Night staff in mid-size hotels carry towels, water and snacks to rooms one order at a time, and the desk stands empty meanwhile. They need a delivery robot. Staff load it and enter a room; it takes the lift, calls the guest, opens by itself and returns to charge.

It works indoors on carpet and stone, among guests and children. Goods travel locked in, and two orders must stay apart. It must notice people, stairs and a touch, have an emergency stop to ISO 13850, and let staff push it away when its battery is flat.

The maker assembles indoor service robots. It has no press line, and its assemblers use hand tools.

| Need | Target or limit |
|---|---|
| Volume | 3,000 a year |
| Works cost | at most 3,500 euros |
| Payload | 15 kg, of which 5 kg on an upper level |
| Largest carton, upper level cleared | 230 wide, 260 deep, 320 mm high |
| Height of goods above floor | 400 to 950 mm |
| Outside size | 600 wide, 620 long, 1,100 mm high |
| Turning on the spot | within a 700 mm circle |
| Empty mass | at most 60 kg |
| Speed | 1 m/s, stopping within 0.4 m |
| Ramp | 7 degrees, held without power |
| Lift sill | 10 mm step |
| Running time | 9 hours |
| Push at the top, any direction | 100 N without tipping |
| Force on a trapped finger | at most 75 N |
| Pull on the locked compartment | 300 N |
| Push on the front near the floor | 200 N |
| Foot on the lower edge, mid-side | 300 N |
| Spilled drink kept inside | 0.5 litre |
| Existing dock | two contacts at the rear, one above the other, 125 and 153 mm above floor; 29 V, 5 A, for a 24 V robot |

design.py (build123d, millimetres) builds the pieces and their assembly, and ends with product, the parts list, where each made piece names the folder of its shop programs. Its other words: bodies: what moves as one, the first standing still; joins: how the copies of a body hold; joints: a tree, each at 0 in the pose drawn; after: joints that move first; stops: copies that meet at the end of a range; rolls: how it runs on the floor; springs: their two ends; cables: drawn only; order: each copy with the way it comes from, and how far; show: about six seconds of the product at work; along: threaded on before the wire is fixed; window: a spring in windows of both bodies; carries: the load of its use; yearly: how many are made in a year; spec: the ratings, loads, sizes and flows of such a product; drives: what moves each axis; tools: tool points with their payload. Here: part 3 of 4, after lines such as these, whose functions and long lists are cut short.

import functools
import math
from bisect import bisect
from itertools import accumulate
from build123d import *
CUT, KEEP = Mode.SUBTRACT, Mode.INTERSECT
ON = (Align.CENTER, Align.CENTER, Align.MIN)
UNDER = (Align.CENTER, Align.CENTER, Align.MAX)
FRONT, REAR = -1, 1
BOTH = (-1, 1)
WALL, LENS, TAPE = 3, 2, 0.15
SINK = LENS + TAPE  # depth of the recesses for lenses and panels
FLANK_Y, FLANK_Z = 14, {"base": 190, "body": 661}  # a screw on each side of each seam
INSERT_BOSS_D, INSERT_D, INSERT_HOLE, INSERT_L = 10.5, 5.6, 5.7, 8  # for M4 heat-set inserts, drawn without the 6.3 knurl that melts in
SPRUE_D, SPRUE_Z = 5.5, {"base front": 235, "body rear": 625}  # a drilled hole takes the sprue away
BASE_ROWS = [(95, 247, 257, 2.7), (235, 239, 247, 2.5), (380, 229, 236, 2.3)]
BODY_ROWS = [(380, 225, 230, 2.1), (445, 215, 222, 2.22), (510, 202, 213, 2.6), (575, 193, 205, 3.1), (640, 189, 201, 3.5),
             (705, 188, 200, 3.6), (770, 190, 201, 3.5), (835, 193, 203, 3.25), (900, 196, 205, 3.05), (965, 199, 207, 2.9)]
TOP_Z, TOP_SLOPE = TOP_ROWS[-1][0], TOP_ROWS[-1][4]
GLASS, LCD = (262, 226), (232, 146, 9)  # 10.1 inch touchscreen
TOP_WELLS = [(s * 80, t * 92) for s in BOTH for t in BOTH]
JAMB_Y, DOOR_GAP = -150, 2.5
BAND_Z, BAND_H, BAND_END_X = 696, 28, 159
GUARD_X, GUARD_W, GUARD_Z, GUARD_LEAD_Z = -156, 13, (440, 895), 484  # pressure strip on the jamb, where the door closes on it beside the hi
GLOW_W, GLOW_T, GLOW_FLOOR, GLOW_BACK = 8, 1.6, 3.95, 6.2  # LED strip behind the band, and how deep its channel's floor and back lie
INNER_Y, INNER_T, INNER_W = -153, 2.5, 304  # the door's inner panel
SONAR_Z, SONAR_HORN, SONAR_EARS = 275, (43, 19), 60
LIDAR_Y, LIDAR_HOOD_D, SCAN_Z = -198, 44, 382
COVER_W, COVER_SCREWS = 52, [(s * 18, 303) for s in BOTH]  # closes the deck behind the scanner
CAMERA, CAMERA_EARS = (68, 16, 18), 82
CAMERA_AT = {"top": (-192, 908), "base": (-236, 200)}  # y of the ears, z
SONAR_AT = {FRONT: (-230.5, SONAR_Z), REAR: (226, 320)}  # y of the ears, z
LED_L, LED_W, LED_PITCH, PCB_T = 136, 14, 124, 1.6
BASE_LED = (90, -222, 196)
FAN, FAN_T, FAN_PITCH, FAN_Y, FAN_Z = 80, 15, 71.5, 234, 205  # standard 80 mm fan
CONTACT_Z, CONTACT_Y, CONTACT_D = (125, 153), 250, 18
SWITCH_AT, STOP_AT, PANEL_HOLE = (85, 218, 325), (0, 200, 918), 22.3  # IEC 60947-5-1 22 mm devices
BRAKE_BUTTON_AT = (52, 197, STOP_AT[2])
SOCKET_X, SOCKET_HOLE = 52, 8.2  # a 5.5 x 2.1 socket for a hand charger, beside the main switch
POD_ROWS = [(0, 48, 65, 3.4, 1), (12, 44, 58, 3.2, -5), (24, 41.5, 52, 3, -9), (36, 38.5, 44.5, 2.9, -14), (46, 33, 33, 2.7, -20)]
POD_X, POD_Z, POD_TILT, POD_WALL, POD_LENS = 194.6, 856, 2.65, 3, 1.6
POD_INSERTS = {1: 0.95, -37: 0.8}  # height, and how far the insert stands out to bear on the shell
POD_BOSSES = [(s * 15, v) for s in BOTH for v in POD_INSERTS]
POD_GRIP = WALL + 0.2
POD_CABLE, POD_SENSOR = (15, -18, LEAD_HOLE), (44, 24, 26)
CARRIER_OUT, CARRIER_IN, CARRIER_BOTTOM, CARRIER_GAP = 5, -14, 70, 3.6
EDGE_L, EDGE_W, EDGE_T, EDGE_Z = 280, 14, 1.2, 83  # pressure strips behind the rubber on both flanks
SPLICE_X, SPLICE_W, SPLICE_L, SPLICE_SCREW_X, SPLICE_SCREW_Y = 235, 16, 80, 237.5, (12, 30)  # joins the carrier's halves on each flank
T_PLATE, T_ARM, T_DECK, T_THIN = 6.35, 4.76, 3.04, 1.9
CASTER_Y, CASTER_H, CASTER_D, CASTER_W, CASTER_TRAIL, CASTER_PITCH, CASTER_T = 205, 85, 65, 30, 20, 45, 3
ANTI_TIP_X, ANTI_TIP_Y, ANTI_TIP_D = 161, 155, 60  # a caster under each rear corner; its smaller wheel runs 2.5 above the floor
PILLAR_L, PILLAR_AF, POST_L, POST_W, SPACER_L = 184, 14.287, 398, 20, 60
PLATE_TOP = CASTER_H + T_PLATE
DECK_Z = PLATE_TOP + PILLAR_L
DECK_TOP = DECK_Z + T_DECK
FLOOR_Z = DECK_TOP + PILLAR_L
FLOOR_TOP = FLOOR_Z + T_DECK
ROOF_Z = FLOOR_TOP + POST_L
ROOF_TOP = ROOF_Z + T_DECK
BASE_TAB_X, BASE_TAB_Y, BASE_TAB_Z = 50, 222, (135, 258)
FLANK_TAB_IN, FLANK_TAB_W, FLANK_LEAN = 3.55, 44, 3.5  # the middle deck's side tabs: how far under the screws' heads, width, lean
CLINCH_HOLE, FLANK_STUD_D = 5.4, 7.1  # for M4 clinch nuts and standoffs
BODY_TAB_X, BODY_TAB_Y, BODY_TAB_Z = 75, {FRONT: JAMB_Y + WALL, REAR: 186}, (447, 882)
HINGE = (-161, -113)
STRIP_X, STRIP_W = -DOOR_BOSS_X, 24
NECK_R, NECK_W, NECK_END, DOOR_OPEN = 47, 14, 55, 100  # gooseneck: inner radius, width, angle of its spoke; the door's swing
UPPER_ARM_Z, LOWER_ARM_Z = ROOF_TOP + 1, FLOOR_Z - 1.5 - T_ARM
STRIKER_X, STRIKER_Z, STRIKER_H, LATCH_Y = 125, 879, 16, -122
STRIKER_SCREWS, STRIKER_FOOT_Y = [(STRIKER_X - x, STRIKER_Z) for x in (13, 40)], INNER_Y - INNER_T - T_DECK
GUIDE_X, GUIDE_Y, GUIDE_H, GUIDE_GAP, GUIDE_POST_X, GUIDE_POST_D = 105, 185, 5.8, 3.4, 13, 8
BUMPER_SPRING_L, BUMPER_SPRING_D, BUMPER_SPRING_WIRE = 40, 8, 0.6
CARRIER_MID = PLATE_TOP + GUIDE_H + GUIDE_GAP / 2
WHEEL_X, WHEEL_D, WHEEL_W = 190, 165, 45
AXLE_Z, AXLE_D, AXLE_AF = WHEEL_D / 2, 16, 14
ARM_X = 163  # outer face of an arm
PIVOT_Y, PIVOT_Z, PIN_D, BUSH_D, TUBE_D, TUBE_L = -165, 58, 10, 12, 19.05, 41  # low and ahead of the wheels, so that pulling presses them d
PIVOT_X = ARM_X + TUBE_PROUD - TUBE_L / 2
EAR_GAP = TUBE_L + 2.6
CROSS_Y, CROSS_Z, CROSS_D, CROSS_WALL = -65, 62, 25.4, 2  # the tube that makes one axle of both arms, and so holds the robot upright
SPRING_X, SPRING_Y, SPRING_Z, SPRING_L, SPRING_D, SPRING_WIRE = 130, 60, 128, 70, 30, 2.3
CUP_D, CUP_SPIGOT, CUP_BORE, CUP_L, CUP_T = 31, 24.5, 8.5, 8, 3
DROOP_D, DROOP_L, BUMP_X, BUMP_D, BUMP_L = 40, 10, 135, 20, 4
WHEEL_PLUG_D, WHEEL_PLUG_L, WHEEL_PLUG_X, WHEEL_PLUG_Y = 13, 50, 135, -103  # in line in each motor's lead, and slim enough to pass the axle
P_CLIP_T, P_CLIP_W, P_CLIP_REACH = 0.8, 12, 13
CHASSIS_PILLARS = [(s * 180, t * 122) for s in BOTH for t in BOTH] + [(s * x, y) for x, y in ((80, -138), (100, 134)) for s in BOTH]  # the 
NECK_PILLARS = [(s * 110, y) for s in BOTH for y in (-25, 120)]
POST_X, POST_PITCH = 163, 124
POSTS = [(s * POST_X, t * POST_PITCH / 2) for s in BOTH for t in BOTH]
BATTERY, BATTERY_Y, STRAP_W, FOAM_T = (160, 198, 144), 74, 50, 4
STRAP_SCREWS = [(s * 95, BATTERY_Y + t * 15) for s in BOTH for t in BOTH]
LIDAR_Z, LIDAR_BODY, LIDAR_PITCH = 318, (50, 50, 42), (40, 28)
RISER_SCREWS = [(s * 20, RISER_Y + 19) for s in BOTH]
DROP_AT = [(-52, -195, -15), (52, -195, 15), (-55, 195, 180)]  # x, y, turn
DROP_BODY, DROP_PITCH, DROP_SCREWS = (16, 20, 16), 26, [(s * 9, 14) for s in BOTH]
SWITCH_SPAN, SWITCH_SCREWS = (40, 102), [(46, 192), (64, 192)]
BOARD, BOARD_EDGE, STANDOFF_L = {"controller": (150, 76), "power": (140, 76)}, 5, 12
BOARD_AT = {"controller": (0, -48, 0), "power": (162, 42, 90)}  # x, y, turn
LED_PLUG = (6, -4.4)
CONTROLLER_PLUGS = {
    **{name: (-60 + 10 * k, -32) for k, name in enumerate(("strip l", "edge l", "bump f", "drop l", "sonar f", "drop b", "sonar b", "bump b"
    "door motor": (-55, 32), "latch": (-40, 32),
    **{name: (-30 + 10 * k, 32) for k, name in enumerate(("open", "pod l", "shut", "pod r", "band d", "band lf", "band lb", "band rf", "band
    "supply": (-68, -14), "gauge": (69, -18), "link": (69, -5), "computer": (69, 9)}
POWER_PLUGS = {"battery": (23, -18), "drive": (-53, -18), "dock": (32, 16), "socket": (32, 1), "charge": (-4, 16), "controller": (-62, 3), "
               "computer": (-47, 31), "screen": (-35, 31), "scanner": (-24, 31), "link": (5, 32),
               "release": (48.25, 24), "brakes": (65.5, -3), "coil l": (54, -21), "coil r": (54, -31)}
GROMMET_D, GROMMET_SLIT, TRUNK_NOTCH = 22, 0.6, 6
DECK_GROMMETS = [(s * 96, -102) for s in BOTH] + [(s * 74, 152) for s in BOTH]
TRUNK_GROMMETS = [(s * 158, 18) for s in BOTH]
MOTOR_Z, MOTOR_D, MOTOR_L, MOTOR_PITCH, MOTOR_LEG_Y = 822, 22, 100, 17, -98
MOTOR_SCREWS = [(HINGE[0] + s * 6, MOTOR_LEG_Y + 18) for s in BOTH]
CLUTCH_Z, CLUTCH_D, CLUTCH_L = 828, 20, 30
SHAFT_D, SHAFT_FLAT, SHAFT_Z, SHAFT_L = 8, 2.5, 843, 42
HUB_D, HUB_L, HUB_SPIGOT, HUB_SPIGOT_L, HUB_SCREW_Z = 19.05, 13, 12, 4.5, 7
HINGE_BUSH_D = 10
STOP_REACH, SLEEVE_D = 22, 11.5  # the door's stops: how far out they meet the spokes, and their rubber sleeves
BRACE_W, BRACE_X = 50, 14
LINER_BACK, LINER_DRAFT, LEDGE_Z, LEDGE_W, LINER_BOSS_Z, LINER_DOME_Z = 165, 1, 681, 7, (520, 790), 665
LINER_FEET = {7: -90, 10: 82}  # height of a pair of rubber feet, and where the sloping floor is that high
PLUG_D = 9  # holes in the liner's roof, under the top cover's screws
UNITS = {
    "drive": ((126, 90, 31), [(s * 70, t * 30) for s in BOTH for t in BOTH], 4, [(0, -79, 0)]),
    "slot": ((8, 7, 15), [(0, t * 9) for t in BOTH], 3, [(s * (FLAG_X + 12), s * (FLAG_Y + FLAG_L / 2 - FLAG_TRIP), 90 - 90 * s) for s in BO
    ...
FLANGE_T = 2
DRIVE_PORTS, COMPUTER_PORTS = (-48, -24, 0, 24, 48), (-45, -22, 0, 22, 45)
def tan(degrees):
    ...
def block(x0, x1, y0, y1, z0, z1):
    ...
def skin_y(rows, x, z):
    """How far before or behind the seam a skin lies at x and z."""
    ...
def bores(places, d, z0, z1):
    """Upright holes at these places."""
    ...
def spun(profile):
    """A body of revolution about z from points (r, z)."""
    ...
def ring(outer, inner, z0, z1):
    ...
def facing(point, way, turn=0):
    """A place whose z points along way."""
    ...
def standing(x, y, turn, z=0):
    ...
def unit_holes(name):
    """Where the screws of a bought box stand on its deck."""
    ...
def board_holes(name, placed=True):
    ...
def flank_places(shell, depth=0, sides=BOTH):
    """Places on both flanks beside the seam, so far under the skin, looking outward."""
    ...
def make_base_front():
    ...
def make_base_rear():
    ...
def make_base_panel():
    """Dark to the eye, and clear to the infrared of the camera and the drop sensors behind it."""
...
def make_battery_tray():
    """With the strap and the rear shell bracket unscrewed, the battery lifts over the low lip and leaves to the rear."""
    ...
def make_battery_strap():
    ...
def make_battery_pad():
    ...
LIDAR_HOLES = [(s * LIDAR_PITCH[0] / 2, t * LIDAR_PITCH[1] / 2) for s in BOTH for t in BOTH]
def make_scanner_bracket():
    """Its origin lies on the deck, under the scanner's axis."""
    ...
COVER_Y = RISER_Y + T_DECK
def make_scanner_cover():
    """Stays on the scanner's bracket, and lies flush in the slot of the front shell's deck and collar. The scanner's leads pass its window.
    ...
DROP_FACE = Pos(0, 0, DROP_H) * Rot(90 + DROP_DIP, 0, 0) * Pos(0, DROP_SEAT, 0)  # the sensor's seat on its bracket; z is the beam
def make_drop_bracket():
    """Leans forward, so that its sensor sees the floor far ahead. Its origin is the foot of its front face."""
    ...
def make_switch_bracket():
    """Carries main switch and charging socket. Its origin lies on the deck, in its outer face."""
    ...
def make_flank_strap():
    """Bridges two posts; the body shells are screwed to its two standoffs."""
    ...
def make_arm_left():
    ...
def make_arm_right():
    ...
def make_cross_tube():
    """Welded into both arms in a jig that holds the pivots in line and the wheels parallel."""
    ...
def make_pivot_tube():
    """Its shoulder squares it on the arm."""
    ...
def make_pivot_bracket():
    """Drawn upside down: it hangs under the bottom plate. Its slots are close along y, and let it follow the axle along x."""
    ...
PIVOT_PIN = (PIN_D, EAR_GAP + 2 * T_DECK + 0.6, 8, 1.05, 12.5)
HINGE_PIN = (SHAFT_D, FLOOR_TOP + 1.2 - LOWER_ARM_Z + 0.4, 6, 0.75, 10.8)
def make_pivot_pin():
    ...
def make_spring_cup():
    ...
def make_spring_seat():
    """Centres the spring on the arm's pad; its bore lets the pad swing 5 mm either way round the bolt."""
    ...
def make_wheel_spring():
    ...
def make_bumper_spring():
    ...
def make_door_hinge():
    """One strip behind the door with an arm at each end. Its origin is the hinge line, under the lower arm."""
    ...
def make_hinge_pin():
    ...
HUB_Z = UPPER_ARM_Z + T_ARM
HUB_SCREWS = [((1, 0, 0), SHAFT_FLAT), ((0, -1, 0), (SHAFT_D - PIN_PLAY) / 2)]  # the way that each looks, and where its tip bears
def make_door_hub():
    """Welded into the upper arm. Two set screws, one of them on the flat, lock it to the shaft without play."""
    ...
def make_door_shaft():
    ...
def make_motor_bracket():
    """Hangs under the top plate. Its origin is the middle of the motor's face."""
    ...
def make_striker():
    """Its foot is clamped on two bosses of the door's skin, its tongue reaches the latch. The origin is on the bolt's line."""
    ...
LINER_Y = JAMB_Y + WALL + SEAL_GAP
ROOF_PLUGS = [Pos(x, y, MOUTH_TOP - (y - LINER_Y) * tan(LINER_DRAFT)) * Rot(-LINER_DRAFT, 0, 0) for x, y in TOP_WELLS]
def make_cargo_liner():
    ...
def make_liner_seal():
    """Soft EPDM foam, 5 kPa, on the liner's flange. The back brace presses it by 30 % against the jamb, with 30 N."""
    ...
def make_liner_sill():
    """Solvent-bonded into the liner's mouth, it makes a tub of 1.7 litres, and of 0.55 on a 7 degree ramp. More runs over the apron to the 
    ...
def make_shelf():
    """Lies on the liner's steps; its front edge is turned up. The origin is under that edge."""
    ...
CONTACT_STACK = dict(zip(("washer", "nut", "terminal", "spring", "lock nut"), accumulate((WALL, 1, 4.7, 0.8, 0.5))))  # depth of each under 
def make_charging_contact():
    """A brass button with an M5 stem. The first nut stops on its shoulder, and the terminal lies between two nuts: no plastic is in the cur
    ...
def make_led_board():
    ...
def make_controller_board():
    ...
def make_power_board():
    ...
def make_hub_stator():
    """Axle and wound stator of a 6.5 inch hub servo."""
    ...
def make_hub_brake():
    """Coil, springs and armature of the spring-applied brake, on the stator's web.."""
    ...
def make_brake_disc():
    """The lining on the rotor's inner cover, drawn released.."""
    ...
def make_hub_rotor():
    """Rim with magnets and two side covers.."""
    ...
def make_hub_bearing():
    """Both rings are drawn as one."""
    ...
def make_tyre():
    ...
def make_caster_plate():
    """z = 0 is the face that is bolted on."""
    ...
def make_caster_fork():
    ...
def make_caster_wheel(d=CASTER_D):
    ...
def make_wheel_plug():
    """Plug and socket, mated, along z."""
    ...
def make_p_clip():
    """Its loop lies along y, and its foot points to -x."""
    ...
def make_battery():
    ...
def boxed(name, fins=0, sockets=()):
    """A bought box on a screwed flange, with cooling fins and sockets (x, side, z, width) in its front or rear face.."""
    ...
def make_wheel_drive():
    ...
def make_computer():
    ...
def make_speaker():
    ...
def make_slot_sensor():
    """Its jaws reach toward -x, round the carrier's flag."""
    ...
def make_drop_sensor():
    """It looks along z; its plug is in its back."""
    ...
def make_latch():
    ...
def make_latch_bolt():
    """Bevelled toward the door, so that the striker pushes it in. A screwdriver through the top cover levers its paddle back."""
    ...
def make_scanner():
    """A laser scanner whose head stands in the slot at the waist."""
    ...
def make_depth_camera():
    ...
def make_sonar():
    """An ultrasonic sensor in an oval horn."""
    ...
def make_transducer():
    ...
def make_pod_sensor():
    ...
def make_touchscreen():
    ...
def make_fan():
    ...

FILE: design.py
def make_door_motor():
    with BuildPart() as motor:
        add(spun([(3.02, 0), (MOTOR_D / 2, 0), (MOTOR_D / 2, -44), (MOTOR_D / 2 - 0.5, -44), (MOTOR_D / 2 - 0.5, -MOTOR_L), (0, -MOTOR_L), (0, -14), (5.1, -14), (5.1, -10), (3.02, -10)]))
        add(bores([(s * MOTOR_PITCH / 2, 0) for s in BOTH], 3, -7, 0), mode=CUT)
    return motor.part


def make_door_motor_shaft():
    with BuildPart() as shaft:
        add(spun([(0, 18), (2.99, 18), (2.99, -10.05), (5, -10.05), (5, -13.95), (0, -13.95)]))
        add(block(2.5, 4, -4, 4, 6, 18), mode=CUT)
    return shaft.part


CLUTCH_SCREWS = [(6, 2.5), (21, SHAFT_FLAT)]  # height, and where the tip bears


def make_slip_clutch():
    """Its two hubs are drawn as one."""
    step = SHAFT_Z - CLUTCH_Z
    with BuildPart() as clutch:
        add(spun([(3, 0), (CLUTCH_D / 2, 0), (CLUTCH_D / 2, CLUTCH_L), (SHAFT_D / 2, CLUTCH_L), (SHAFT_D / 2, step), (3, step)]))
        add(ring(CLUTCH_D + 1, CLUTCH_D - 2, 12, 14), mode=CUT)
        for z, _ in CLUTCH_SCREWS:
            with Locations(facing((0, 0, z), (1, 0, 0))):
                Cylinder(2, CLUTCH_D, align=ON, mode=CUT)
    return clutch.part


def panel_device(head):
    """A 22 mm switch: z = 0 is the panel's outer face."""
    return spun([(0, -42), (9.5, -42), (9.5, -14), (11, -14), (11, 0), *head])


def make_stop_button():
    return panel_device([(14.5, 0), (14.5, 5), (9, 5), (9, 11), (19, 12), (19, 18), (14, 22), (0, 23)])


def make_brake_button():
    """Its cap lies below a guard ring."""
    return panel_device([(14.5, 0), (14.5, 6), (12, 6), (12, 4), (0, 4)])


def make_main_switch():
    with BuildPart() as switch:
        add(panel_device([(14, 0), (14, 4), (10, 5), (0, 5)]))
        Box(5, 20, 14, align=ON)
    return switch.part


def make_charging_socket():
    """A 5.5 x 2.1 panel socket: z = 0 is the panel's outer face."""
    return spun([(0, -13), (3.25, -13), (3.25, -8), (4, -8), (4, 0), (5, 0), (5, 2), (2.85, 2), (2.85, -7), (1, -7), (1, 1), (0, 1)])


def make_ring_terminal():
    with BuildPart() as lug:
        add(ring(10, 5.3, 0, 0.8))
        add(block(3.5, 17, -2.5, 2.5, 0, 0.8))
        with Locations((17.5, 0, 2.8)):
            Cylinder(2.8, 9, rotation=(0, 90, 0))
    return lug.part


def make_grommet():
    """A slit grommet, which goes round the leads once their plugs have passed the bare hole. Its lower lip is a cone."""
    with BuildPart() as grommet:
        add(spun([(8, -2), (10.5, -2), (12.2, -0.3), (12.2, 0), (GROMMET_D / 2, 0), (GROMMET_D / 2, T_DECK), (13, T_DECK), (13, T_DECK + 2), (8, T_DECK + 2)]))
        add(block(-GROMMET_SLIT / 2, GROMMET_SLIT / 2, -GROMMET_D, 0, -3, 2 * T_DECK), mode=CUT)
    return grommet.part


def make_cable_tie():
    """Drawn tight round a bundle, it bears on the grommet."""
    with BuildPart() as tie:
        add(ring(18.4, 16, 0, 3.6))
        add(block(-2.5, 2.5, 8.5, 13, 0, 5))
    return tie.part


def make_cable_clip():
    """The cable runs along x, 3 above the foot, and is pressed in through the slit."""
    with BuildPart() as clip:
        Box(8, 8, 5.2, align=ON)
        with Locations((0, 0, 3)):
            Cylinder(1.35, 8, rotation=(0, 90, 0), mode=CUT)
            Box(8, 1.8, 3, align=ON, mode=CUT)
    return clip.part


def make_blanking_plug():
    """z = 0 lies under its head; four barbed fingers catch behind the wall."""
    r, barb = PLUG_D / 2 - 0.1, WALL + 0.15
    with BuildPart() as cap:
        add(spun([(0, -1.2), (r + 1, -1.2), (r + 1.8, 0), (r, 0), (r, barb), (r + 0.45, barb + 0.3), (r - 0.3, barb + 1.8), (r - 0.7, barb + 1.8), (r - 0.7, 0), (0, 0)]))
        with PolarLocations(0, 2, angular_range=180):
            Box(2 * PLUG_D, 2, 2 * WALL, align=ON, mode=CUT)
    return cap.part


def flanged_bush(d, outer, flange, length):
    """z = 0 lies under its 1 mm flange."""
    return spun([(d / 2 + 0.015, 1), (d / 2 + 0.015, 1 - length), (outer / 2, 1 - length), (outer / 2, 0), (flange / 2, 0), (flange / 2, 1)])


def make_slot_nut():
    """For a 6 mm T-slot; z = 0 bears behind the lips."""
    with BuildPart() as nut:
        with BuildSketch(Plane.XZ):
            Polygon((-2.9, 1), (-2.9, 0), (-5, 0), (-5, -1.5), (-3, -3.4), (3, -3.4), (5, -1.5), (5, 0), (2.9, 0), (2.9, 1), align=None)
        extrude(amount=5, both=True)
        Cylinder(1.5, 10, mode=CUT)
    return nut.part


def make_spacer():
    with BuildPart() as spacer:
        with BuildSketch():
            RegularPolygon(4, 6, major_radius=False)
        extrude(amount=SPACER_L)
        add(bores([(0, 0)], 4, 0, 10) + bores([(0, 0)], 4, SPACER_L - 10, SPACER_L), mode=CUT)
    return spacer.part


# ---------------------------------------------------------------- standard parts

def socketed(head, d, length, key, top):
    """A screw from its head's profile, with a hexagon socket."""
    with BuildPart() as screw:
        add(spun([(0, -length), (d * 0.39, -length), (d / 2, d * 0.11 - length), (d / 2, 0), *head, (0, top)]))
        with BuildSketch(Plane.XY.offset(top)):
            RegularPolygon(key / 2, 6, major_radius=False)
        extrude(amount=-top * 0.6, mode=CUT)
    return screw.part


def button_screw(d, length):
    """ISO 7380."""
    across, high, key = {3: (5.7, 1.65, 2), 4: (7.6, 2.2, 2.5), 6: (10.5, 3.3, 4)}[d]
    return socketed([(across / 2, 0), (across / 2, high * 0.2), (across * 0.4, high * 0.65), (key * 0.65, high)], d, length, key, high)


def cap_screw(d, length, across, key):
    """ISO 4762."""
    return socketed([(across / 2, 0), (across / 2, d * 0.9), (across * 0.45, d)], d, length, key, d)


def tapping_screw(length):
    """ST2.9 pan head."""
    with BuildPart() as screw:
        add(spun([(0, -length), (0.3, -length), (1.45, 2.3 - length), (1.45, 0), (2.75, 0), (2.75, 1.4), (1.8, 2.4), (0, 2.4)]))
        with Locations((0, 0, 2.4)):
            Box(3, 0.7, 2.4, mode=CUT)
            Box(0.7, 3, 2.4, mode=CUT)
    return screw.part


def hex_nut(d, across, high):
    with BuildPart() as nut:
        with BuildSketch():
            RegularPolygon(across / 2, 6, major_radius=False)
            Circle(d / 2, mode=CUT)
        extrude(amount=high)
    return nut.part


def make_stop_nut():
    """ISO 7040 M5."""
    with BuildPart() as nut:
        add(hex_nut(5, 8, 4.7))
        add(ring(7.4, 5, 4.7, 6.2))
    return nut.part


def e_clip(groove, outer, t):
    """DIN 6799."""
    with BuildPart() as clip:
        add(ring(outer, groove, 0, t))
        add(block(0, outer, -groove * 0.41, groove * 0.41, 0, t), mode=CUT)
    return clip.part


def make_clinch_nut():
    return spun([(2, -0.9), (2.7, -0.9), (2.7, 0), (3.95, 0), (3.95, 2), (2, 2)])


def make_set_screw():
    """ISO 4026 M4x6."""
    with BuildPart() as screw:
        add(spun([(0, -6), (1.25, -6), (2, -5.25), (2, 0), (0, 0)]))
        with BuildSketch():
            RegularPolygon(1, 6, major_radius=False)
        extrude(amount=-2.5, mode=CUT)
    return screw.part


# ---------------------------------------------------------------- where the copies stand; left before right, front before rear

UP, DOWN = (0, 0, 1), (0, 0, -1)


def on(places, z):
    return [Pos(x, y, z) for x, y in places]


def under(places, z):
    return [facing((x, y, z), DOWN) for x, y in places]


def across(places, y, side):
    """Places (x, z) on an upright face, looking to the front or rear."""
    return [facing((x, y, z), (0, side, 0)) for x, z in places]


def units(name, z):
    return [standing(*place, z) for place in UNITS[name][3]]


def unit_screws(z, *names):
    return [place for name in names for place in on(unit_holes(name), z + FLANGE_T)]


def pairs(places, pitch, z):
    """Two screws, pitch apart along x, in each of these parts."""
    return [place * Pos(s * pitch / 2, 0, z) for place in places for s in BOTH]


FLIP = Rot(180, 0, 0)
CASTERS = on([(0, side * CASTER_Y) for side in BOTH], CASTER_H)
CASTER_AXLE = facing((0, CASTER_TRAIL, CASTER_D / 2 - CASTER_H), (1, 0, 0))
WHEEL_PLUG_Z = PLATE_TOP + P_CLIP_T + WHEEL_PLUG_D / 2
WHEELS = [facing((s * WHEEL_X, 0, AXLE_Z), (s, 0, 0)) for s in BOTH]
TUBES = [facing((s * (PIVOT_X - TUBE_L / 2), PIVOT_Y, PIVOT_Z), (s, 0, 0)) for s in BOTH]
PINS = [facing((s * (PIVOT_X - EAR_GAP / 2 - T_DECK), PIVOT_Y, PIVOT_Z), (s, 0, 0)) for s in BOTH]
CUP_Z = SPRING_Z + SPRING_L
GUIDE_TOP = CARRIER_MID + GUIDE_GAP / 2 + GUIDE_H
BOARD_Z = DECK_Z + STANDOFF_L
BOARDS = {name: standing(*place, BOARD_Z) for name, place in BOARD_AT.items()}
SCANNER = Pos(0, LIDAR_Y, LIDAR_Z)

TAB_SCREWS = [(s * BASE_TAB_X, z) for s in BOTH for z in BASE_TAB_Z]
BODY_SCREWS = [(s * BODY_TAB_X, z) for s in BOTH for z in BODY_TAB_Z]
BASE_NUTS = {(side, z): across([(s * BASE_TAB_X, z) for s in BOTH], side * (BASE_TAB_Y - T_DECK), -side) for side in BOTH for z in BASE_TAB_Z}
BODY_NUTS = {(side, z): across([(x, z) for x in flange_holes(side)], BODY_TAB_Y[side] - side * T_DECK, -side) for side in BOTH for z in BODY_TAB_Z}
# Clinch nuts: the sheet that they are pressed into, and their places
CLINCH_NUTS = [
    *[(sheet, BODY_NUTS[side, z]) for sheet, z in zip(("Cargo floor-1", "Top plate-1"), BODY_TAB_Z) for side in BOTH],
    *[(f"Shell bracket-{k}", BASE_NUTS[side, BASE_TAB_Z[0]]) for k, side in enumerate(BOTH, 1)],
    *[("Middle deck-1", BASE_NUTS[side, BASE_TAB_Z[1]]) for side in BOTH],
    ("Top plate-1", under(unit_holes("latch"), ROOF_Z)), ("Motor bracket-1", under(MOTOR_SCREWS, ROOF_Z - T_DECK)),
    ("Back brace-1", across([(0, SPRUE_Z["body rear"])], BODY_TAB_Y[REAR], FRONT)),
    ("Middle deck-1", [place * FLIP for place in flank_places("base", FLANK_TAB_IN + T_DECK)]),
]
GROMMETS = on(DECK_GROMMETS, DECK_Z) + on(TRUNK_GROMMETS, FLOOR_Z) + on(TRUNK_GROMMETS, ROOF_Z)
DOOR_STOPS = under([DOOR_STOP], FLOOR_Z) + on([DOOR_STOP], ROOF_TOP)
DOOR_CLIPS = [standing(*HINGE, angle, UPPER_ARM_Z + T_ARM) * place for angle, place in ((12.5, standing(51.7, 0, 90)), (NECK_END, Pos(26, 0)))]
BACK_SEAT = facing((0, BODY_TAB_Y[REAR] + T_DECK + WALL, SPRUE_Z["body rear"]), (0, REAR, 0))
CAMERAS = [facing((0, y, z), (0, FRONT, 0)) for y, z in (CAMERA_AT["base"], CAMERA_AT["top"])]
SONARS = [facing((0, *SONAR_AT[side]), (0, side, 0)) for side in BOTH]
BASE_LEDS = [facing((s * BASE_LED[0], BASE_LED[1] + PCB_T, BASE_LED[2]), (0, FRONT, 0), -90 * s) for s in BOTH]
SIDE_GLOWS = [Pos(0, 0, BAND_Z) * Rot(*turn) * Pos(0, 0, -BAND_Z) for turn in ((0, 180, 0), (0, 0, 0), (0, 0, 180), (180, 0, 0))]
FLANK_STRAPS = [facing((s * (POST_X + POST_W / 2), 0, FLANK_Z["body"]), (s, 0, 0)) for s in BOTH]
DROP_BRACKETS = [standing(*place, DECK_TOP) for place in DROP_AT]
DROPS = [place * DROP_FACE for place in DROP_BRACKETS]
PODS = [pod_place(s) for s in BOTH]
POD_FIXINGS = [pod_place(s) * Pos(-s * x, v, -POD_INSERTS[v]) * FLIP for s in BOTH for x, v in POD_BOSSES if x > 0]
FAN_AT = facing((0, FAN_Y, FAN_Z), (0, REAR, 0))
CONTACTS = across([(0, z) for z in CONTACT_Z], CONTACT_Y, REAR)
SWITCHES = [facing(at, (0, REAR, 0)) for at in (SWITCH_AT, STOP_AT, BRAKE_BUTTON_AT)]
SOCKET = facing((SOCKET_X, *SWITCH_AT[1:]), (0, REAR, 0))
LATCH_BOLT = Pos(UNITS["latch"][3][0][0], LATCH_Y, STRIKER_Z)
SCREEN = Pos(0, 0, TOP_Z - SINK) * Rot(TOP_SLOPE, 0, 0) * Pos(0, 0, 0.1)
SHELF_Y = LINER_Y + 7


def stacked(*names):
    """Where these lie on the stems of the charging contacts."""
    return [place * Pos(0, 0, -CONTACT_STACK[name]) * FLIP for name in names for place in CONTACTS]


if __name__ == "__main__":
    m3x6, m3x8 = button_screw(3, 6), button_screw(3, 8)
    m4x8, m4x10, m4x12, m4x20 = (button_screw(4, length) for length in (8, 10, 12, 20))
    m6x10, m6x16 = button_screw(6, 10), button_screw(6, 16)
    st, st_long = tapping_screw(9.5), tapping_screw(22)
    insert, clinch_nut, standoff = ring(INSERT_D, 4, -INSERT_L, 0), make_clinch_nut(), ring(4.2, 3, 0, STANDOFF_L)
    pillar, post, guide, led_board, grommet = make_pillar(), make_post(), make_bumper_guide(), make_led_board(), make_grommet()
    stator, rotor, bearing, tyre = make_hub_stator(), make_hub_rotor(), make_hub_bearing(), make_tyre()
    pod, window_a, window_b, carrier = make_side_pod(), make_pod_window_a(), make_pod_window_b(), make_bumper_carrier()
    band_a, band_b = make_side_band_a(), make_side_band_b()
    pivot_bush, hinge_bush = flanged_bush(PIN_D, BUSH_D, 18, 10), flanged_bush(SHAFT_D, HINGE_BUSH_D, 15, 4)
    assembly = Compound(children=[
        # Running gear
        Pos(0, 0, CASTER_H) * make_bottom_plate(),  # Bottom plate-1
        *[p * make_caster_plate() for p in CASTERS],  # Caster plate
        *[p * make_caster_fork() for p in CASTERS],  # Caster fork
        *[p * CASTER_AXLE * make_caster_wheel() for p in CASTERS],  # Caster wheel
        *[standing(*p, 45, CASTER_H) * make_caster_plate() for p in ANTI_TIPS],  # Anti-tip caster plate
        *[p * make_caster_fork() for p in on(ANTI_TIPS, CASTER_H)],  # Anti-tip caster fork
        *[p * CASTER_AXLE * make_caster_wheel(ANTI_TIP_D) for p in on(ANTI_TIPS, CASTER_H)],  # Anti-tip caster wheel
        *[standing(0, side * BASE_TAB_Y, 90 - 90 * side, PLATE_TOP) * make_shell_bracket() for side in BOTH],  # Shell bracket
        *[p * m6x10 for p in under(CASTER_SCREWS + ANTI_TIP_SCREWS, CASTER_H - CASTER_T)],  # Caster screw with thread lock
        *[p * m6x10 for p in on(BRACKET_SCREWS, PLATE_TOP + T_DECK)],  # Shell bracket screw
        *[Pos(s * PIVOT_X, PIVOT_Y, CASTER_H) * FLIP * make_pivot_bracket() for s in BOTH],  # Pivot bracket
        *[p * m6x10 for p in under(PIVOT_HOLES, CASTER_H - T_DECK)],  # Pivot bracket screw with thread lock
        Pos(-ARM_X, PIVOT_Y, PIVOT_Z) * make_arm_left(),  # Suspension arm left-1
        Pos(ARM_X, PIVOT_Y, PIVOT_Z) * make_arm_right(),  # Suspension arm right-1
        facing((0, CROSS_Y, CROSS_Z), (1, 0, 0)) * make_cross_tube(),  # Cross tube-1
        *[p * make_pivot_tube() for p in TUBES],  # Pivot tube
        *[p * end * pivot_bush for p in TUBES for end in (FLIP, Pos(0, 0, TUBE_L))],  # Pivot bush
        *[p * make_pivot_pin() for p in PINS],  # Pivot pin
        *[p * Pos(0, 0, PIVOT_PIN[1]) * e_clip(8, 16, 1) for p in PINS],  # Pivot clip
        *[p * stator for p in WHEELS],  # Hub motor stator
        *[p * rotor for p in WHEELS],  # Hub motor rotor
        *[p * make_hub_brake() for p in WHEELS],  # Hub motor brake
        *[p * make_brake_disc() for p in WHEELS],  # Hub motor brake disc
        *[p * end * Pos(0, 0, 9.1) * bearing for p in WHEELS for end in (FLIP, Location())],  # Hub motor bearing
        *[p * tyre for p in WHEELS],  # Tyre
        *[facing((s * (ARM_X - T_ARM), 0, AXLE_Z), (-s, 0, 0)) * hex_nut(AXLE_D, 24, 8) for s in BOTH],  # Axle nut with thread lock
        *[p * ring(DROOP_D, 8.2, 0, DROOP_L) for p in on(SPRING_POSTS, PLATE_TOP)],  # Droop buffer
        *[Pos(s * BUMP_X, CROSS_Y, CASTER_H) * Cone(BUMP_D * 0.42, BUMP_D / 2, BUMP_L, align=UNDER) for s in BOTH],  # Bump buffer
        *[p * make_spring_seat() for p in on(SPRING_POSTS, SPRING_Z)],  # Spring seat
        *[p * make_wheel_spring() for p in on(SPRING_POSTS, SPRING_Z)],  # Wheel spring
        *[p * make_spring_cup() for p in on(SPRING_POSTS, CUP_Z)],  # Spring cup
        *[p * cap_screw(8, 130, 13, 6) for p in on(SPRING_POSTS, CUP_Z + CUP_T)],  # Spring bolt
        *[p * hex_nut(8, 13, 6.8) for p in under(SPRING_POSTS, CASTER_H)],  # Spring lock nut
        *[facing((s * WHEEL_PLUG_X, WHEEL_PLUG_Y, WHEEL_PLUG_Z), (0, FRONT, 0)) * make_wheel_plug() for s in BOTH],  # Wheel plug
        *[standing(s * WHEEL_PLUG_X, WHEEL_PLUG_Y, 90 - 90 * s, PLATE_TOP) * make_p_clip() for s in BOTH],  # P-clip
        *[p * m4x8 for p in on(P_CLIP_SCREWS, PLATE_TOP + 2 * P_CLIP_T)],  # P-clip screw
        # Bumper
        *[p * guide for p in under(GUIDES, CARRIER_MID - GUIDE_GAP / 2) + on(GUIDES, CARRIER_MID + GUIDE_GAP / 2)],  # Bumper guide
        *[Rot(0, 0, turn) * carrier for turn in (0, 180)],  # Bumper carrier
        *[standing(s * SPLICE_X, 0, 90 - 90 * s, CARRIER_MID - WALL / 2 - T_ARM) * make_bumper_splice() for s in BOTH],  # Bumper splice
        *[p * m3x6 for p in on(SPLICE_SCREWS, CARRIER_MID + WALL / 2)],  # Splice screw with nylon patch
        Location() * make_bumper(),  # Bumper-1
        *[Rot(0, 0, turn) * make_edge_strip() for turn in (180, 0)],  # Bumper edge switch
        *[facing((x, y - BUMPER_SPRING_L / 2, CARRIER_MID), (0, 1, 0)) * make_bumper_spring() for x, y in GUIDES],  # Bumper spring
        *[p * m4x20 for p in on(GUIDE_SCREWS, GUIDE_TOP)],  # Guide screw
        *[p * make_slot_sensor() for p in units("slot", PLATE_TOP)],  # Bumper sensor
        *[p * m3x6 for p in unit_screws(PLATE_TOP, "slot")],  # Chassis sensor screw
        # Battery and wheel drive
        Pos(0, BATTERY_Y, PLATE_TOP) * make_battery_tray(),  # Battery tray-1
        Pos(0, BATTERY_Y, PLATE_TOP + T_THIN) * make_battery(),  # Battery-1
        Pos(0, BATTERY_Y, PLATE_TOP + T_THIN + BATTERY[2] - 1) * make_battery_pad(),  # Battery pad-1
        Pos(0, BATTERY_Y, PLATE_TOP + T_THIN) * make_battery_strap(),  # Battery strap-1
        *[p * m4x10 for p in on(STRAP_SCREWS, PLATE_TOP + 2 * T_THIN)],  # Strap screw
        units("drive", PLATE_TOP)[0] * make_wheel_drive(),  # Wheel drive-1
        *[p * m4x8 for p in unit_screws(PLATE_TOP, "drive")],  # Drive screw with thread lock
        # Middle deck
        *[p * pillar for p in on(CHASSIS_PILLARS, PLATE_TOP) + on(NECK_PILLARS, DECK_TOP)],  # Pillar
        *[p * m6x16 for p in under(CHASSIS_PILLARS, CASTER_H) + under(NECK_PILLARS, DECK_Z)],  # Pillar foot screw
        *[p * m6x16 for p in on(CHASSIS_PILLARS, DECK_TOP) + on(NECK_PILLARS, FLOOR_TOP)],  # Pillar head screw
        Pos(0, 0, DECK_Z) * make_middle_deck(),  # Middle deck-1
        *[p * grommet for p in GROMMETS],  # Grommet
        *[p * Pos(0, 0, T_DECK + 2) * make_cable_tie() for p in GROMMETS],  # Cable tie
        *[p * standoff for p in on(board_holes("controller") + board_holes("power"), DECK_Z)],  # Standoff
        BOARDS["controller"] * make_controller_board(),  # Controller board-1
        BOARDS["power"] * make_power_board(),  # Power board-1
        *[p * m3x6 for p in on(board_holes("controller") + board_holes("power"), BOARD_Z + PCB_T)],  # Board screw
        units("computer", DECK_TOP)[0] * make_computer(),  # Computer-1
        units("relay", DECK_TOP)[0] * boxed("relay"),  # Safety relay-1
        units("contactor", DECK_TOP)[0] * boxed("contactor"),  # Contactor-1
        units("imu", DECK_TOP)[0] * boxed("imu"),  # Inertial unit-1
        *[p * make_speaker() for p in units("speaker", DECK_TOP)],  # Speaker
        *[p * m3x6 for p in unit_screws(DECK_TOP, *DECK_UNITS) + on(RISER_SCREWS, DECK_TOP + T_DECK)],  # Deck screw
        Pos(0, LIDAR_Y, DECK_TOP) * make_scanner_bracket(),  # Scanner bracket-1
        SCANNER * make_scanner(),  # Laser scanner-1
        *[SCANNER * p * m3x8 for p in under(LIDAR_HOLES, -T_DECK)],  # Scanner screw
        Location() * make_scanner_cover(),  # Scanner cover-1
        *[p * m3x6 for p in across(COVER_SCREWS, COVER_Y + T_THIN, REAR)],  # Scanner cover screw
        *[p * make_drop_bracket() for p in DROP_BRACKETS],  # Drop sensor bracket
        *[p * make_drop_sensor() for p in DROPS],  # Drop sensor
        *[p * m3x6 for p in pairs(DROPS, DROP_PITCH, FLANGE_T) + on(DROP_FEET, DECK_TOP + T_THIN)],  # Drop sensor screw
        Pos(0, SWITCH_AT[1], DECK_TOP) * make_switch_bracket(),  # Switch bracket-1
        *[p * m4x8 for p in on(SWITCH_SCREWS, DECK_TOP + T_DECK)],  # Switch bracket screw
        SOCKET * make_charging_socket(),  # Charging socket-1
        SOCKET * Pos(0, 0, -T_DECK) * FLIP * hex_nut(8, 13, 4),  # Socket nut-1
        # Base shells
        Location() * make_base_front(),  # Base front shell-1
        Location() * make_base_rear(),  # Base rear shell-1
        *[p * m4x10 for side in BOTH for p in across(TAB_SCREWS, side * (BASE_TAB_Y + WALL), side)],  # Base shell screw
        Location() * make_base_panel(),  # Base panel-1
        Location() * make_light_strip_left(),  # Light strip left-1
        Location() * make_light_strip_right(),  # Light strip right-1
        *[p * led_board for p in BASE_LEDS],  # LED board
        *[p * st for p in pairs([p * FLIP for p in BASE_LEDS], LED_PITCH, 0)],  # Base LED screw
        *[p * make_depth_camera() for p in CAMERAS],  # Depth camera
        *[p * st for p in pairs([p * FLIP for p in CAMERAS], CAMERA_EARS, 2.5)],  # Camera screw
        *[p * make_sonar() for p in SONARS],  # Ultrasonic sensor
        *[p * Pos(0, 0, 7) * make_transducer() for p in SONARS],  # Ultrasonic transducer
        *[p * st for p in pairs([p * FLIP for p in SONARS], SONAR_EARS, 2.5)],  # Ultrasonic screw
        FAN_AT * make_fan(),  # Fan-1
        *[FAN_AT * Pos(s * FAN_PITCH / 2, t * FAN_PITCH / 2, -FAN_T) * FLIP * st_long for s in BOTH for t in BOTH],  # Fan screw
        *[p * make_charging_contact() for p in CONTACTS],  # Charging contact
        *[p * ring(10, 5.3, 0, 1) for p in stacked("washer")],  # Contact washer
        *[p * make_ring_terminal() for p in stacked("terminal")],  # Ring terminal
        *[p * ring(10, 5.3, 0, 0.5) for p in stacked("spring")],  # Contact spring washer
        *[p * hex_nut(5, 8, 4.7) for p in stacked("nut", "lock nut")],  # Contact nut
        SWITCHES[0] * make_main_switch(),  # Main switch-1
        SWITCHES[1] * make_stop_button(),  # Emergency stop button-1
        SWITCHES[2] * make_brake_button(),  # Brake release button-1
        *[p * Pos(0, 0, -t) * FLIP * hex_nut(22, 27, 5) for p, t in zip(SWITCHES, (T_DECK, WALL, WALL))],  # Panel nut
        # Upper frame
        Pos(0, 0, FLOOR_Z) * make_cargo_floor(),  # Cargo floor-1
        Pos(0, 0, ROOF_Z) * make_top_plate(),  # Top plate-1
        *[p * clinch_nut for _, places in CLINCH_NUTS for p in places],  # Clinch nut
        *[p * post for p in on(POSTS, FLOOR_TOP)],  # Post
        *[p * m6x16 for p in under(POSTS, FLOOR_Z) + on(POSTS, ROOF_TOP)],  # Post screw
        *[p * make_slot_nut() for p in pairs(FLANK_STRAPS, POST_PITCH, -1.8)],  # Slot nut
        *[p * make_flank_strap() for p in FLANK_STRAPS],  # Flank strap
        *[p * ring(FLANK_STUD_D, 4, 0, STANDOFF_L) for p in pairs(FLANK_STRAPS, 2 * FLANK_Y, 0)],  # Flank standoff
        *[p * m3x8 for p in pairs(FLANK_STRAPS, POST_PITCH, T_DECK)],  # Flank strap screw
        *[p * make_spacer() for p in on(TOP_WELLS, ROOF_TOP)],  # Spacer
        *[p * m4x10 for p in under(TOP_WELLS, ROOF_Z)],  # Spacer screw
        units("radio", ROOF_TOP)[0] * boxed("radio"),  # Radio module-1
        *[p * boxed("end") for p in units("end", ROOF_TOP)],  # Door end switch
        *[p * m3x6 for p in unit_screws(ROOF_TOP, "radio", "end")],  # Top plate screw
        facing((0, BODY_TAB_Y[REAR] + T_DECK, BODY_TAB_Z[0]), (0, FRONT, 0)) * make_back_brace(),  # Back brace-1
        *[p * m4x10 for p in across([(s * BRACE_X, z) for s in BOTH for z in BODY_TAB_Z] + [(0, z) for z in LINER_BOSS_Z], BODY_TAB_Y[REAR] + T_DECK, REAR)],  # Brace screw
        Location() * make_cargo_liner(),  # Cargo liner-1
        Location() * make_liner_sill(),  # Liner sill-1
        Location() * make_liner_seal(),  # Liner seal-1
        *[p * insert for p in across([(0, z) for z in LINER_BOSS_Z], BODY_TAB_Y[REAR], REAR)],  # Liner insert
        *[p * make_blanking_plug() for p in ROOF_PLUGS],  # Liner plug
        *[Pos(s * 60, LINER_FEET[7], FLOOR_TOP) * Cylinder(8, 7, align=ON) for s in BOTH],  # Low liner foot
        *[Pos(s * 60, LINER_FEET[10], FLOOR_TOP) * Cylinder(8, 10, align=ON) for s in BOTH],  # High liner foot
        Pos(0, SHELF_Y, LEDGE_Z + (SHELF_Y - LINER_Y) * tan(LINER_DRAFT)) * Rot(LINER_DRAFT, 0, 0) * make_shelf(),  # Shelf-1
        # Door drive and latch
        *[Pos(*HINGE, z) * hinge_bush for z in (FLOOR_TOP, ROOF_TOP)],  # Hinge bush
        Pos(*HINGE, LOWER_ARM_Z) * make_door_hinge(),  # Door hinge-1
        Pos(*HINGE, HUB_Z) * make_door_hub(),  # Door hub-1
        facing((*HINGE, FLOOR_TOP + 1.2), DOWN) * make_hinge_pin(),  # Hinge pin-1
        facing((*HINGE, FLOOR_TOP + 1.2 - HINGE_PIN[1]), DOWN) * e_clip(6, 12, 0.7),  # Hinge clip-1
        Pos(*HINGE, MOTOR_Z) * make_motor_bracket(),  # Motor bracket-1
        Pos(*HINGE, MOTOR_Z) * make_door_motor(),  # Door motor-1
        Pos(*HINGE, MOTOR_Z) * make_door_motor_shaft(),  # Door motor shaft-1
        *[p * m3x8 for p in pairs([Pos(*HINGE, MOTOR_Z)], MOTOR_PITCH, T_DECK)],  # Door motor screw
        *[p * m4x10 for p in on(MOTOR_SCREWS, ROOF_TOP)],  # Motor bracket screw with thread lock
        Pos(*HINGE, CLUTCH_Z) * make_slip_clutch(),  # Slip clutch-1
        *[facing((HINGE[0] + tip + 6, HINGE[1], CLUTCH_Z + z), (1, 0, 0)) * make_set_screw() for z, tip in CLUTCH_SCREWS],  # Set screw with thread lock
        *[facing((*HINGE, HUB_Z + HUB_SCREW_Z), way) * Pos(0, 0, tip + 6) * make_set_screw() for way, tip in HUB_SCREWS],  # Hub set screw with thread lock
        Pos(*HINGE, SHAFT_Z) * make_door_shaft(),  # Door shaft-1
        *[p * cap_screw(5, 10, 8.5, 4) for p in DOOR_STOPS],  # Door stop screw
        *[p * Pos(0, 0, -T_DECK) * FLIP * make_stop_nut() for p in DOOR_STOPS],  # Door stop nut
        *[p * ring(SLEEVE_D, 8.2, 0, 5) for p in DOOR_STOPS],  # Door buffer
        *[p * make_cable_clip() for p in DOOR_CLIPS],  # Cable clip
        units("latch", ROOF_TOP)[0] * make_latch(),  # Latch solenoid-1
        LATCH_BOLT * make_latch_bolt(),  # Latch bolt-1
        *[p * m4x8 for p in unit_screws(ROOF_TOP, "latch")],  # Latch screw
        # Door
        Location() * make_door_skin(),  # Door skin-1
        Location() * make_door_panel(),  # Door inner panel-1
        Location() * make_door_band(),  # Door band lens-1
        Location() * make_door_oval(),  # Door oval-1
        *[p * insert for p in across(DOOR_POSTS, INNER_Y - INNER_T, REAR) + across(STRIKER_SCREWS, STRIKER_FOOT_Y, REAR)],  # Door insert
        *[facing((x, INNER_Y + T_ARM * (x == STRIP_X), z), (0, REAR, 0)) * m4x12 for x, z in DOOR_POSTS],  # Door screw
        Location() * make_door_glow(),  # Door LED strip-1
        Pos(STRIKER_X, LATCH_Y, STRIKER_Z) * make_striker(),  # Striker-1
        *[p * m4x12 for p in across(STRIKER_SCREWS, INNER_Y, REAR)],  # Striker screw
        Location() * make_door_gasket(),  # Door gasket-1
        Location() * make_door_guard(),  # Door edge switch-1
        # Body shells and top
        Location() * make_body_front(),  # Body front shell-1
        Location() * make_body_rear(),  # Body rear shell-1
        *[p * m4x10 for side in BOTH for p in across(BODY_SCREWS, BODY_TAB_Y[side] + side * WALL, side)],  # Body shell screw
        BACK_SEAT * ring(9, 4.3, 0, 0.8),  # Back washer-1
        BACK_SEAT * Pos(0, 0, 0.8) * m4x10,  # Back screw-1
        Location() * make_camera_window(),  # Camera window-1
        *[Rot(0, 0, turn) * band_a for turn in (180, 0)],  # Side band lens A
        *[Rot(0, 0, turn) * band_b for turn in (180, 0)],  # Side band lens B
        *[p * make_side_glow() for p in SIDE_GLOWS],  # Side LED strip
        *[p * m4x10 for shell in ("base", "body") for p in flank_places(shell)],  # Flank screw
        *[p * pod for p in PODS],  # Side pod
        *[p * window_a for p in PODS],  # Pod window A
        *[p * window_b for p in PODS],  # Pod window B
        *[p * Pos(0, POD_CABLE[1], POD_ROWS[-1][0] - POD_WALL) * make_pod_sensor() for p in PODS],  # Pod range sensor
        *[p * insert for p in POD_FIXINGS],  # Pod insert
        *[p * Pos(0, 0, POD_GRIP) * m4x10 for p in POD_FIXINGS],  # Pod screw
        Location() * make_top_cover(),  # Top cover-1
        *[p * m4x10 for p in on(TOP_WELLS, ROOF_TOP + SPACER_L + WALL)],  # Top cover screw
        RELEASE * make_blanking_plug(),  # Release plug-1
        SCREEN * make_touchscreen(),  # Touchscreen-1
    ])


# ---------------------------------------------------------------- harness

def cable(d, *points, moving=("frame", 0), colour="black"):
    """Straight runs through points, with round bends. moving: a body, and how many of the first points go with it."""
    points = [Vector(p) for p in points]
    legs = [q - p for p, q in zip(points, points[1:])]
    stations = [(0, points[0], legs[0])]
    for k, (before, after) in enumerate(zip(legs, legs[1:]), 1):
        reach = 3.5 * d * tan(before.get_angle(after) / 2)
        stations += [(k, points[k] - before.normalized() * reach, before), (k, points[k] + after.normalized() * reach, after)]
    stations.append((len(legs), points[-1], legs[-1]))
    return {"d": d, "finish": f"{colour} rubber",
            "through": [[moving[0] if k < moving[1] else "frame", [round(v, 2) for v in p], [round(v, 3) for v in way.normalized()]] for k, p, way in stations]}


def at(place, x=0, y=0, z=0):
    return tuple((place * Pos(x, y, z)).position)

def riser(spot, *heights):
    return [(*spot[:2], z) for z in heights]


def plug(board, name, z, shift=0):
    """Comes down from height z into a plug of a board."""
    x, y = (CONTROLLER_PLUGS if board == "controller" else POWER_PLUGS)[name]
    return riser(at(BOARDS[board], x + shift, y), z, BOARD_Z + PCB_T + 4)


def port(k, side, z, shift=0):
    """Comes down from height z into one of the computer's front or rear sockets."""
    (_, depth, _), _, _, ((_, y, _),) = UNITS["computer"]
    x, mouth = COMPUTER_PORTS[k] + shift, y + side * depth / 2
    return [*riser((x, mouth + side * 17), z, DECK_TOP + 20), (x, mouth - side * 4, DECK_TOP + 20)]


def drive_port(k, z, y):
    """Comes down from height z, at y, into one of the wheel drive's sockets."""
    (_, depth, _), _, _, ((_, middle, _),) = UNITS["drive"]
    return [*riser((DRIVE_PORTS[k], y), z, PLATE_TOP + 13), (DRIVE_PORTS[k], middle - depth / 2 + 4, PLATE_TOP + 13)]


def lane(grommet, angle, r, *heights):
    """Runs upright through a grommet, r off its middle."""
    return riser((grommet[0] + r * math.cos(math.radians(angle)), grommet[1] + r * math.sin(math.radians(angle))), *heights)


def lid(name, k, deck, z, dx=0, dy=0):
    """Rises from the top of a bought box to height z."""
    return riser(at(units(name, 0)[k], dx, dy), deck + UNITS[name][0][2], z)


def pack(x, y, z):
    """Rises from a socket in the battery's top to height z."""
    return riser((x, y), PLATE_TOP + T_THIN + BATTERY[2], z)


def wheel_plug(s, end, out, z):
    """Comes down from height z, so far beyond a wheel plug, into its front or rear end."""
    x, y = s * WHEEL_PLUG_X, WHEEL_PLUG_Y + end * WHEEL_PLUG_L / 2
    return [*riser((x, y + end * out), z, WHEEL_PLUG_Z), (x, y, WHEEL_PLUG_Z)]


def led(board, out, shift=0):
    """Leaves the plug of an LED board."""
    return [at(board, LED_PLUG[0] + shift, y, PCB_T + 2) for y in (LED_PLUG[1], LED_PLUG[1] - out)]


def round_hinge(r, angle, z=HUB_Z + 3):
    return (HINGE[0] + r * math.cos(math.radians(angle)), HINGE[1] + r * math.sin(math.radians(angle)), z)


def glow(s, side):
    """Leaves a flank's LED strip through the notch at the seam."""
    return [(s * x, side * 3.5, BAND_Z) for x in (184, 168)]


FRONT_LEFT, FRONT_RIGHT, REAR_LEFT, REAR_RIGHT = DECK_GROMMETS
LEFT, RIGHT = TRUNK_GROMMETS
SWITCH_END, STOP_END = SWITCH_AT[1] - 42, STOP_AT[1] - 42
LUG_Y, SCANNER_BACK = CONTACT_Y - CONTACT_STACK["terminal"] - 2.8, LIDAR_Y + LIDAR_BODY[1] / 2

POWER_CABLES = [
    cable(7, *pack(REAR_RIGHT[0] - 4, REAR_RIGHT[1], 325), (80, SWITCH_END, 325), colour="red"),
    cable(7, (90, SWITCH_END, 325), (90, 150, 325), (120, 142, 330), *plug("power", "battery", 325), colour="red"),
    cable(7, *plug("power", "drive", 352)[::-1], *lid("contactor", 0, DECK_TOP, 352, 9, 4)[::-1], colour="red"),
    cable(7, *lid("contactor", 0, DECK_TOP, 352, -9, -8), *lane(FRONT_RIGHT, 0, 4, 352, 215), *drive_port(3, 160, -152), colour="red"),
    # Charging. Leads to a shell have slack, so that it comes far enough off to unplug them
    *[cable(3.5, (22, LUG_Y, z), (70, LUG_Y - 4, z), *riser((x, 175), z + 10, low), *lane(REAR_RIGHT, angle, 6, low, top), (140, 145, top),
            *plug("power", "dock", top, shift), colour=colour)
      for z, x, low, angle, top, shift, colour in ((CONTACT_Z[0], 150, 243, 5, 312, -2.5, "black"), (CONTACT_Z[1], 138, 244, 75, 306, 2.5, "red"))],
    cable(3.5, at(SOCKET, z=-13), at(SOCKET, z=-35), (89, 169, 337), (141, 136, 340), *plug("power", "socket", 331), colour="red"),
    cable(4, *plug("power", "charge", 311)[::-1], (108, 90, 308), *lane(REAR_RIGHT, -60, 5.5, 316, 260), *pack(55, 120, 260)[::-1], colour="red"),
    cable(3, *pack(-55, 120, 258), *lane(REAR_LEFT, 120, 2, 258, 352), *plug("controller", "gauge", 352), colour="grey"),
    cable(4, *plug("power", "controller", 333)[::-1], (125, -34, 333), *plug("controller", "supply", 325), colour="red"),
    cable(4, *plug("power", "computer", 335)[::-1], *port(4, FRONT, 335), colour="yellow"),
    cable(3, *plug("power", "scanner", 317)[::-1], (11, -120, 323), (13, -150, 335), (13, SCANNER_BACK, 335), colour="yellow"),
    cable(3, *plug("power", "screen", 314)[::-1], *lane(RIGHT, 25, 5.5, 324, 910), at(SCREEN, 100, 10, -45), at(SCREEN, 100, 10, -LCD[2]), colour="yellow"),
    cable(3.5, *plug("power", "link", 308)[::-1], *plug("controller", "link", 308), colour="grey"),
    # Stop circuit
    cable(3.5, *plug("power", "relay", 350)[::-1], (100, -49, 402), *lid("relay", 0, DECK_TOP, 362, 0, 13)[::-1], colour="orange"),
    cable(3, *lid("relay", 0, DECK_TOP, 362, 0, -15), *lid("contactor", 0, DECK_TOP, 362, 9, -12)[::-1], colour="orange"),
    cable(4, *lid("relay", 0, DECK_TOP, 409, 0, 35), *lane(LEFT, -170, 5.5, 430, 885), (-30, -45, 885), (20, -20, 885), (0, 110, STOP_AT[2]), (0, STOP_END, STOP_AT[2]), colour="orange"),
    # Brakes: from the drive to the power board's relay, from there to each wheel's plug, and the release button
    cable(3, *plug("power", "brakes", 346)[::-1], *lane(FRONT_RIGHT, -70, 5, 346, 257), *drive_port(2, 170, -150), colour="orange"),
    *[cable(3, *plug("power", name, z)[::-1], *lane(grommet, angle, r, z, low), *riser((s * WHEEL_PLUG_X, WHEEL_PLUG_Y - 15), 190, WHEEL_PLUG_Z + WHEEL_PLUG_D / 2), colour="orange")
      for s, grommet, name, angle, r, low, z in zip(BOTH, DECK_GROMMETS, ("coil l", "coil r"), (-150, 75), (2.5, 4.5), (260, 216), (366, 327))],
    cable(3, at(SWITCHES[2], z=-42), at(SWITCHES[2], z=-60), *lane(RIGHT, 60, 5.5, 903, 362), *plug("power", "release", 362), colour="orange"),
]
DRIVE_CABLES = [
    *[cable(6.5, (s * (ARM_X - 10), 0, AXLE_Z), *riser((s * 121, 0), AXLE_Z, 160), *wheel_plug(s, REAR, 23, 160), moving=("axle", 2)) for s in BOTH],
    *[cable(6.5, *wheel_plug(s, FRONT, 24, 160)[::-1], *drive_port(k, 160, -152)) for s, k in ((-1, 0), (1, 4))],
    cable(3.5, *plug("controller", "can", 306)[::-1], *lane(FRONT_RIGHT, -135, 4.5, 306, 249), (0, -105, 215), (-24, -115, 190), *drive_port(1, 170, -150), colour="grey"),
    cable(4, *riser(HINGE, MOTOR_Z - MOTOR_L, 550), (-179, -80, 520), (-179, -40, 510), *lane(LEFT, -80, 5.5, 500, 389), *plug("controller", "door motor", 389)),
    cable(3, *lid("latch", 0, ROOF_TOP, 903, -15), *lane(RIGHT, 75, 1.5, 903, 329), *plug("controller", "latch", 329)),
    cable(2.6, (-FAN / 2, FAN_Y - 8, FAN_Z + 25), (-60, FAN_Y - 8, FAN_Z + 25), (-120, 175, 250), *lane(REAR_LEFT, -105, 5, 250, 339), *plug("controller", "fan", 339)),
]
LIGHT_CABLES = [
    *[cable(2.6, *led(board, 14), (s * 62, -195, 205), (s * 60, -125, 215), *lane(grommet, angle, 6, low, z), *plug("controller", name, z), colour="blue")
      for s, board, grommet, name, angle, low, z in zip(BOTH, BASE_LEDS, DECK_GROMMETS, ("strip l", "strip r"), (-45, 135), (258, 229), (320, 309))],
    *[cable(2.6, *glow(s, FRONT), *lane(trunk, angle, r, low, z), *plug("controller", name, z), colour="blue")
      for s, trunk, name, angle, r, low, z in zip(BOTH, TRUNK_GROMMETS, ("band lf", "band rf"), (-120, -15), (3.5, 5.5), (606, 613), (386, 341))],
    *[cable(2.6, *glow(s, REAR), *riser((s * x, y), 725, top), *lane(trunk, angle, r, top, z), *plug("controller", name, z), colour="blue")
      for s, trunk, name, x, y, top, angle, r, z in zip(
          BOTH, TRUNK_GROMMETS, ("band lb", "band rb"), (159, 166), (-5, -4), (765, 767), (-50, -40), (2.5, 3), (416, 401))],
    # Up inside the door, along the upper hinge arm, and over the hinge line
    cable(2.6, *[(0, GLOW_FLOOR - skin_y(BODY_ROWS, 0, BAND_Z) + y, BAND_Z) for y in (0, 18)], (-84, -180, 712), (STRIP_X + 18, -178, 850), (STRIP_X, -174, round_hinge(0, 0)[2]),
          *[round_hinge(53, angle) for angle in (-30, 0, 25, NECK_END)], round_hinge(16, NECK_END), round_hinge(0, 0, 910),
          *lane(LEFT, 80, 6.5, 916, 362), *plug("controller", "band d", 362), moving=("door", 11), colour="blue"),
]
SENSOR_CABLES = [
    *[cable(2.6, *lid("slot", k, PLATE_TOP, low), *lane(grommet, angle, 6, max(low, 240), z), *plug("controller", name, z), colour="grey")
      for k, (name, grommet, angle, low, z) in enumerate((("bump f", FRONT_LEFT, 65, 151, 304), ("bump b", REAR_LEFT, -55, 259, 335)))],
    *[cable(2.6, *riser((s * (BASE_ROWS[0][1] + CARRIER_OUT - 1), 0), EDGE_Z, CARRIER_MID + 0.5), *riser((s * 224, 0), CARRIER_MID + 0.5, 200),
            *lane(grommet, angle, 6, low, z), *plug("controller", name, z), moving=("bumper", 3), colour="grey")
      for s, grommet, name, angle, low, z in zip(BOTH, DECK_GROMMETS, ("edge l", "edge r"), (175, 110), (252, 256), (309, 317))],
    cable(2.6, *[(GUARD_X, JAMB_Y + y, GUARD_LEAD_Z) for y in (0, 25)], (-179, -80, 490), (-179, -40, 490), *lane(LEFT, -25, 6.5, 485, 432), *plug("controller", "edge d", 432), colour="grey"),
    *[cable(2.6, at(place), at(place, z=-out), *plug("controller", name, z), colour="grey")
      for place, name, out, z in zip(DROPS, ("drop l", "drop r", "drop b"), (12, 32, 40), (305, 310, 341))],
    cable(2.6, at(SONARS[0], z=-2.5), *riser((0, -217.5), SONAR_Z, 300), (-36, -174, 300), (-42, -140, 302), *plug("controller", "sonar f", 311), colour="grey"),
    cable(2.6, at(SONARS[1], z=-2.5), *riser((0, 175), SONAR_AT[REAR][1], 421), *plug("controller", "sonar b", 421), colour="grey"),
    *[cable(2.6, *lid("end", k, ROOF_TOP, top), *lane(trunk, angle, r, top, z), *plug("controller", name, z), colour="grey")
      for k, (name, trunk, angle, r, top, z) in enumerate((("shut", RIGHT, -135, 6.5, 889, 424), ("open", LEFT, 130, 4.5, 890, 319)))],
    *[cable(2.6, *[at(pod, -s * POD_CABLE[0], POD_CABLE[1], h) for h in (POD_ROWS[-1][0] - POD_WALL - POD_SENSOR[2], -20)], *lane(trunk, angle, r, low, z), *plug("controller", name, z), colour="grey")
      for s, pod, trunk, name, angle, r, low, z in zip(BOTH, PODS, TRUNK_GROMMETS, ("pod l", "pod r"), (-175, -100), (1, 6.5), (737, 755), (341, 375))],
]
DATA_CABLES = [
    cable(3, *plug("controller", "computer", 320)[::-1], *port(3, FRONT, 320)),
    cable(4, (0, SCANNER_BACK, 352), (0, -140, 352), (18, -60, 336), *port(2, FRONT, 336)),
    cable(3, *lid("imu", 0, DECK_TOP, 321, 8), *port(0, FRONT, 321)),
    *[cable(2.6, at(place, y=13, z=60), at(place, y=35, z=60), *port(1, FRONT, z, 5.5 * s)) for s, place, z in zip(BOTH, units("speaker", DECK_TOP), (326, 316))],
    cable(4, at(CAMERAS[0], z=6 - CAMERA[2]), at(CAMERAS[0], z=-50), *lane(FRONT_LEFT, 5, 5, 195, 328), (-70, 100, 328), *port(0, REAR, 328)),
    cable(4, at(CAMERAS[1], z=6 - CAMERA[2]), (0, -60, CAMERA_AT["top"][1]), *lane(RIGHT, 100, 5.5, 896, 400), *port(4, REAR, 400)),
    cable(4.5, at(SCREEN, 100, 40, -LCD[2]), at(SCREEN, 100, 40, -40), *lane(RIGHT, 165, 5.5, 886, 426), *port(3, REAR, 426)),
    cable(3.5, *lid("radio", 0, ROOF_TOP, 896, -20), *lane(LEFT, 50, 2.5, 896, 416), *port(1, REAR, 416)),
]
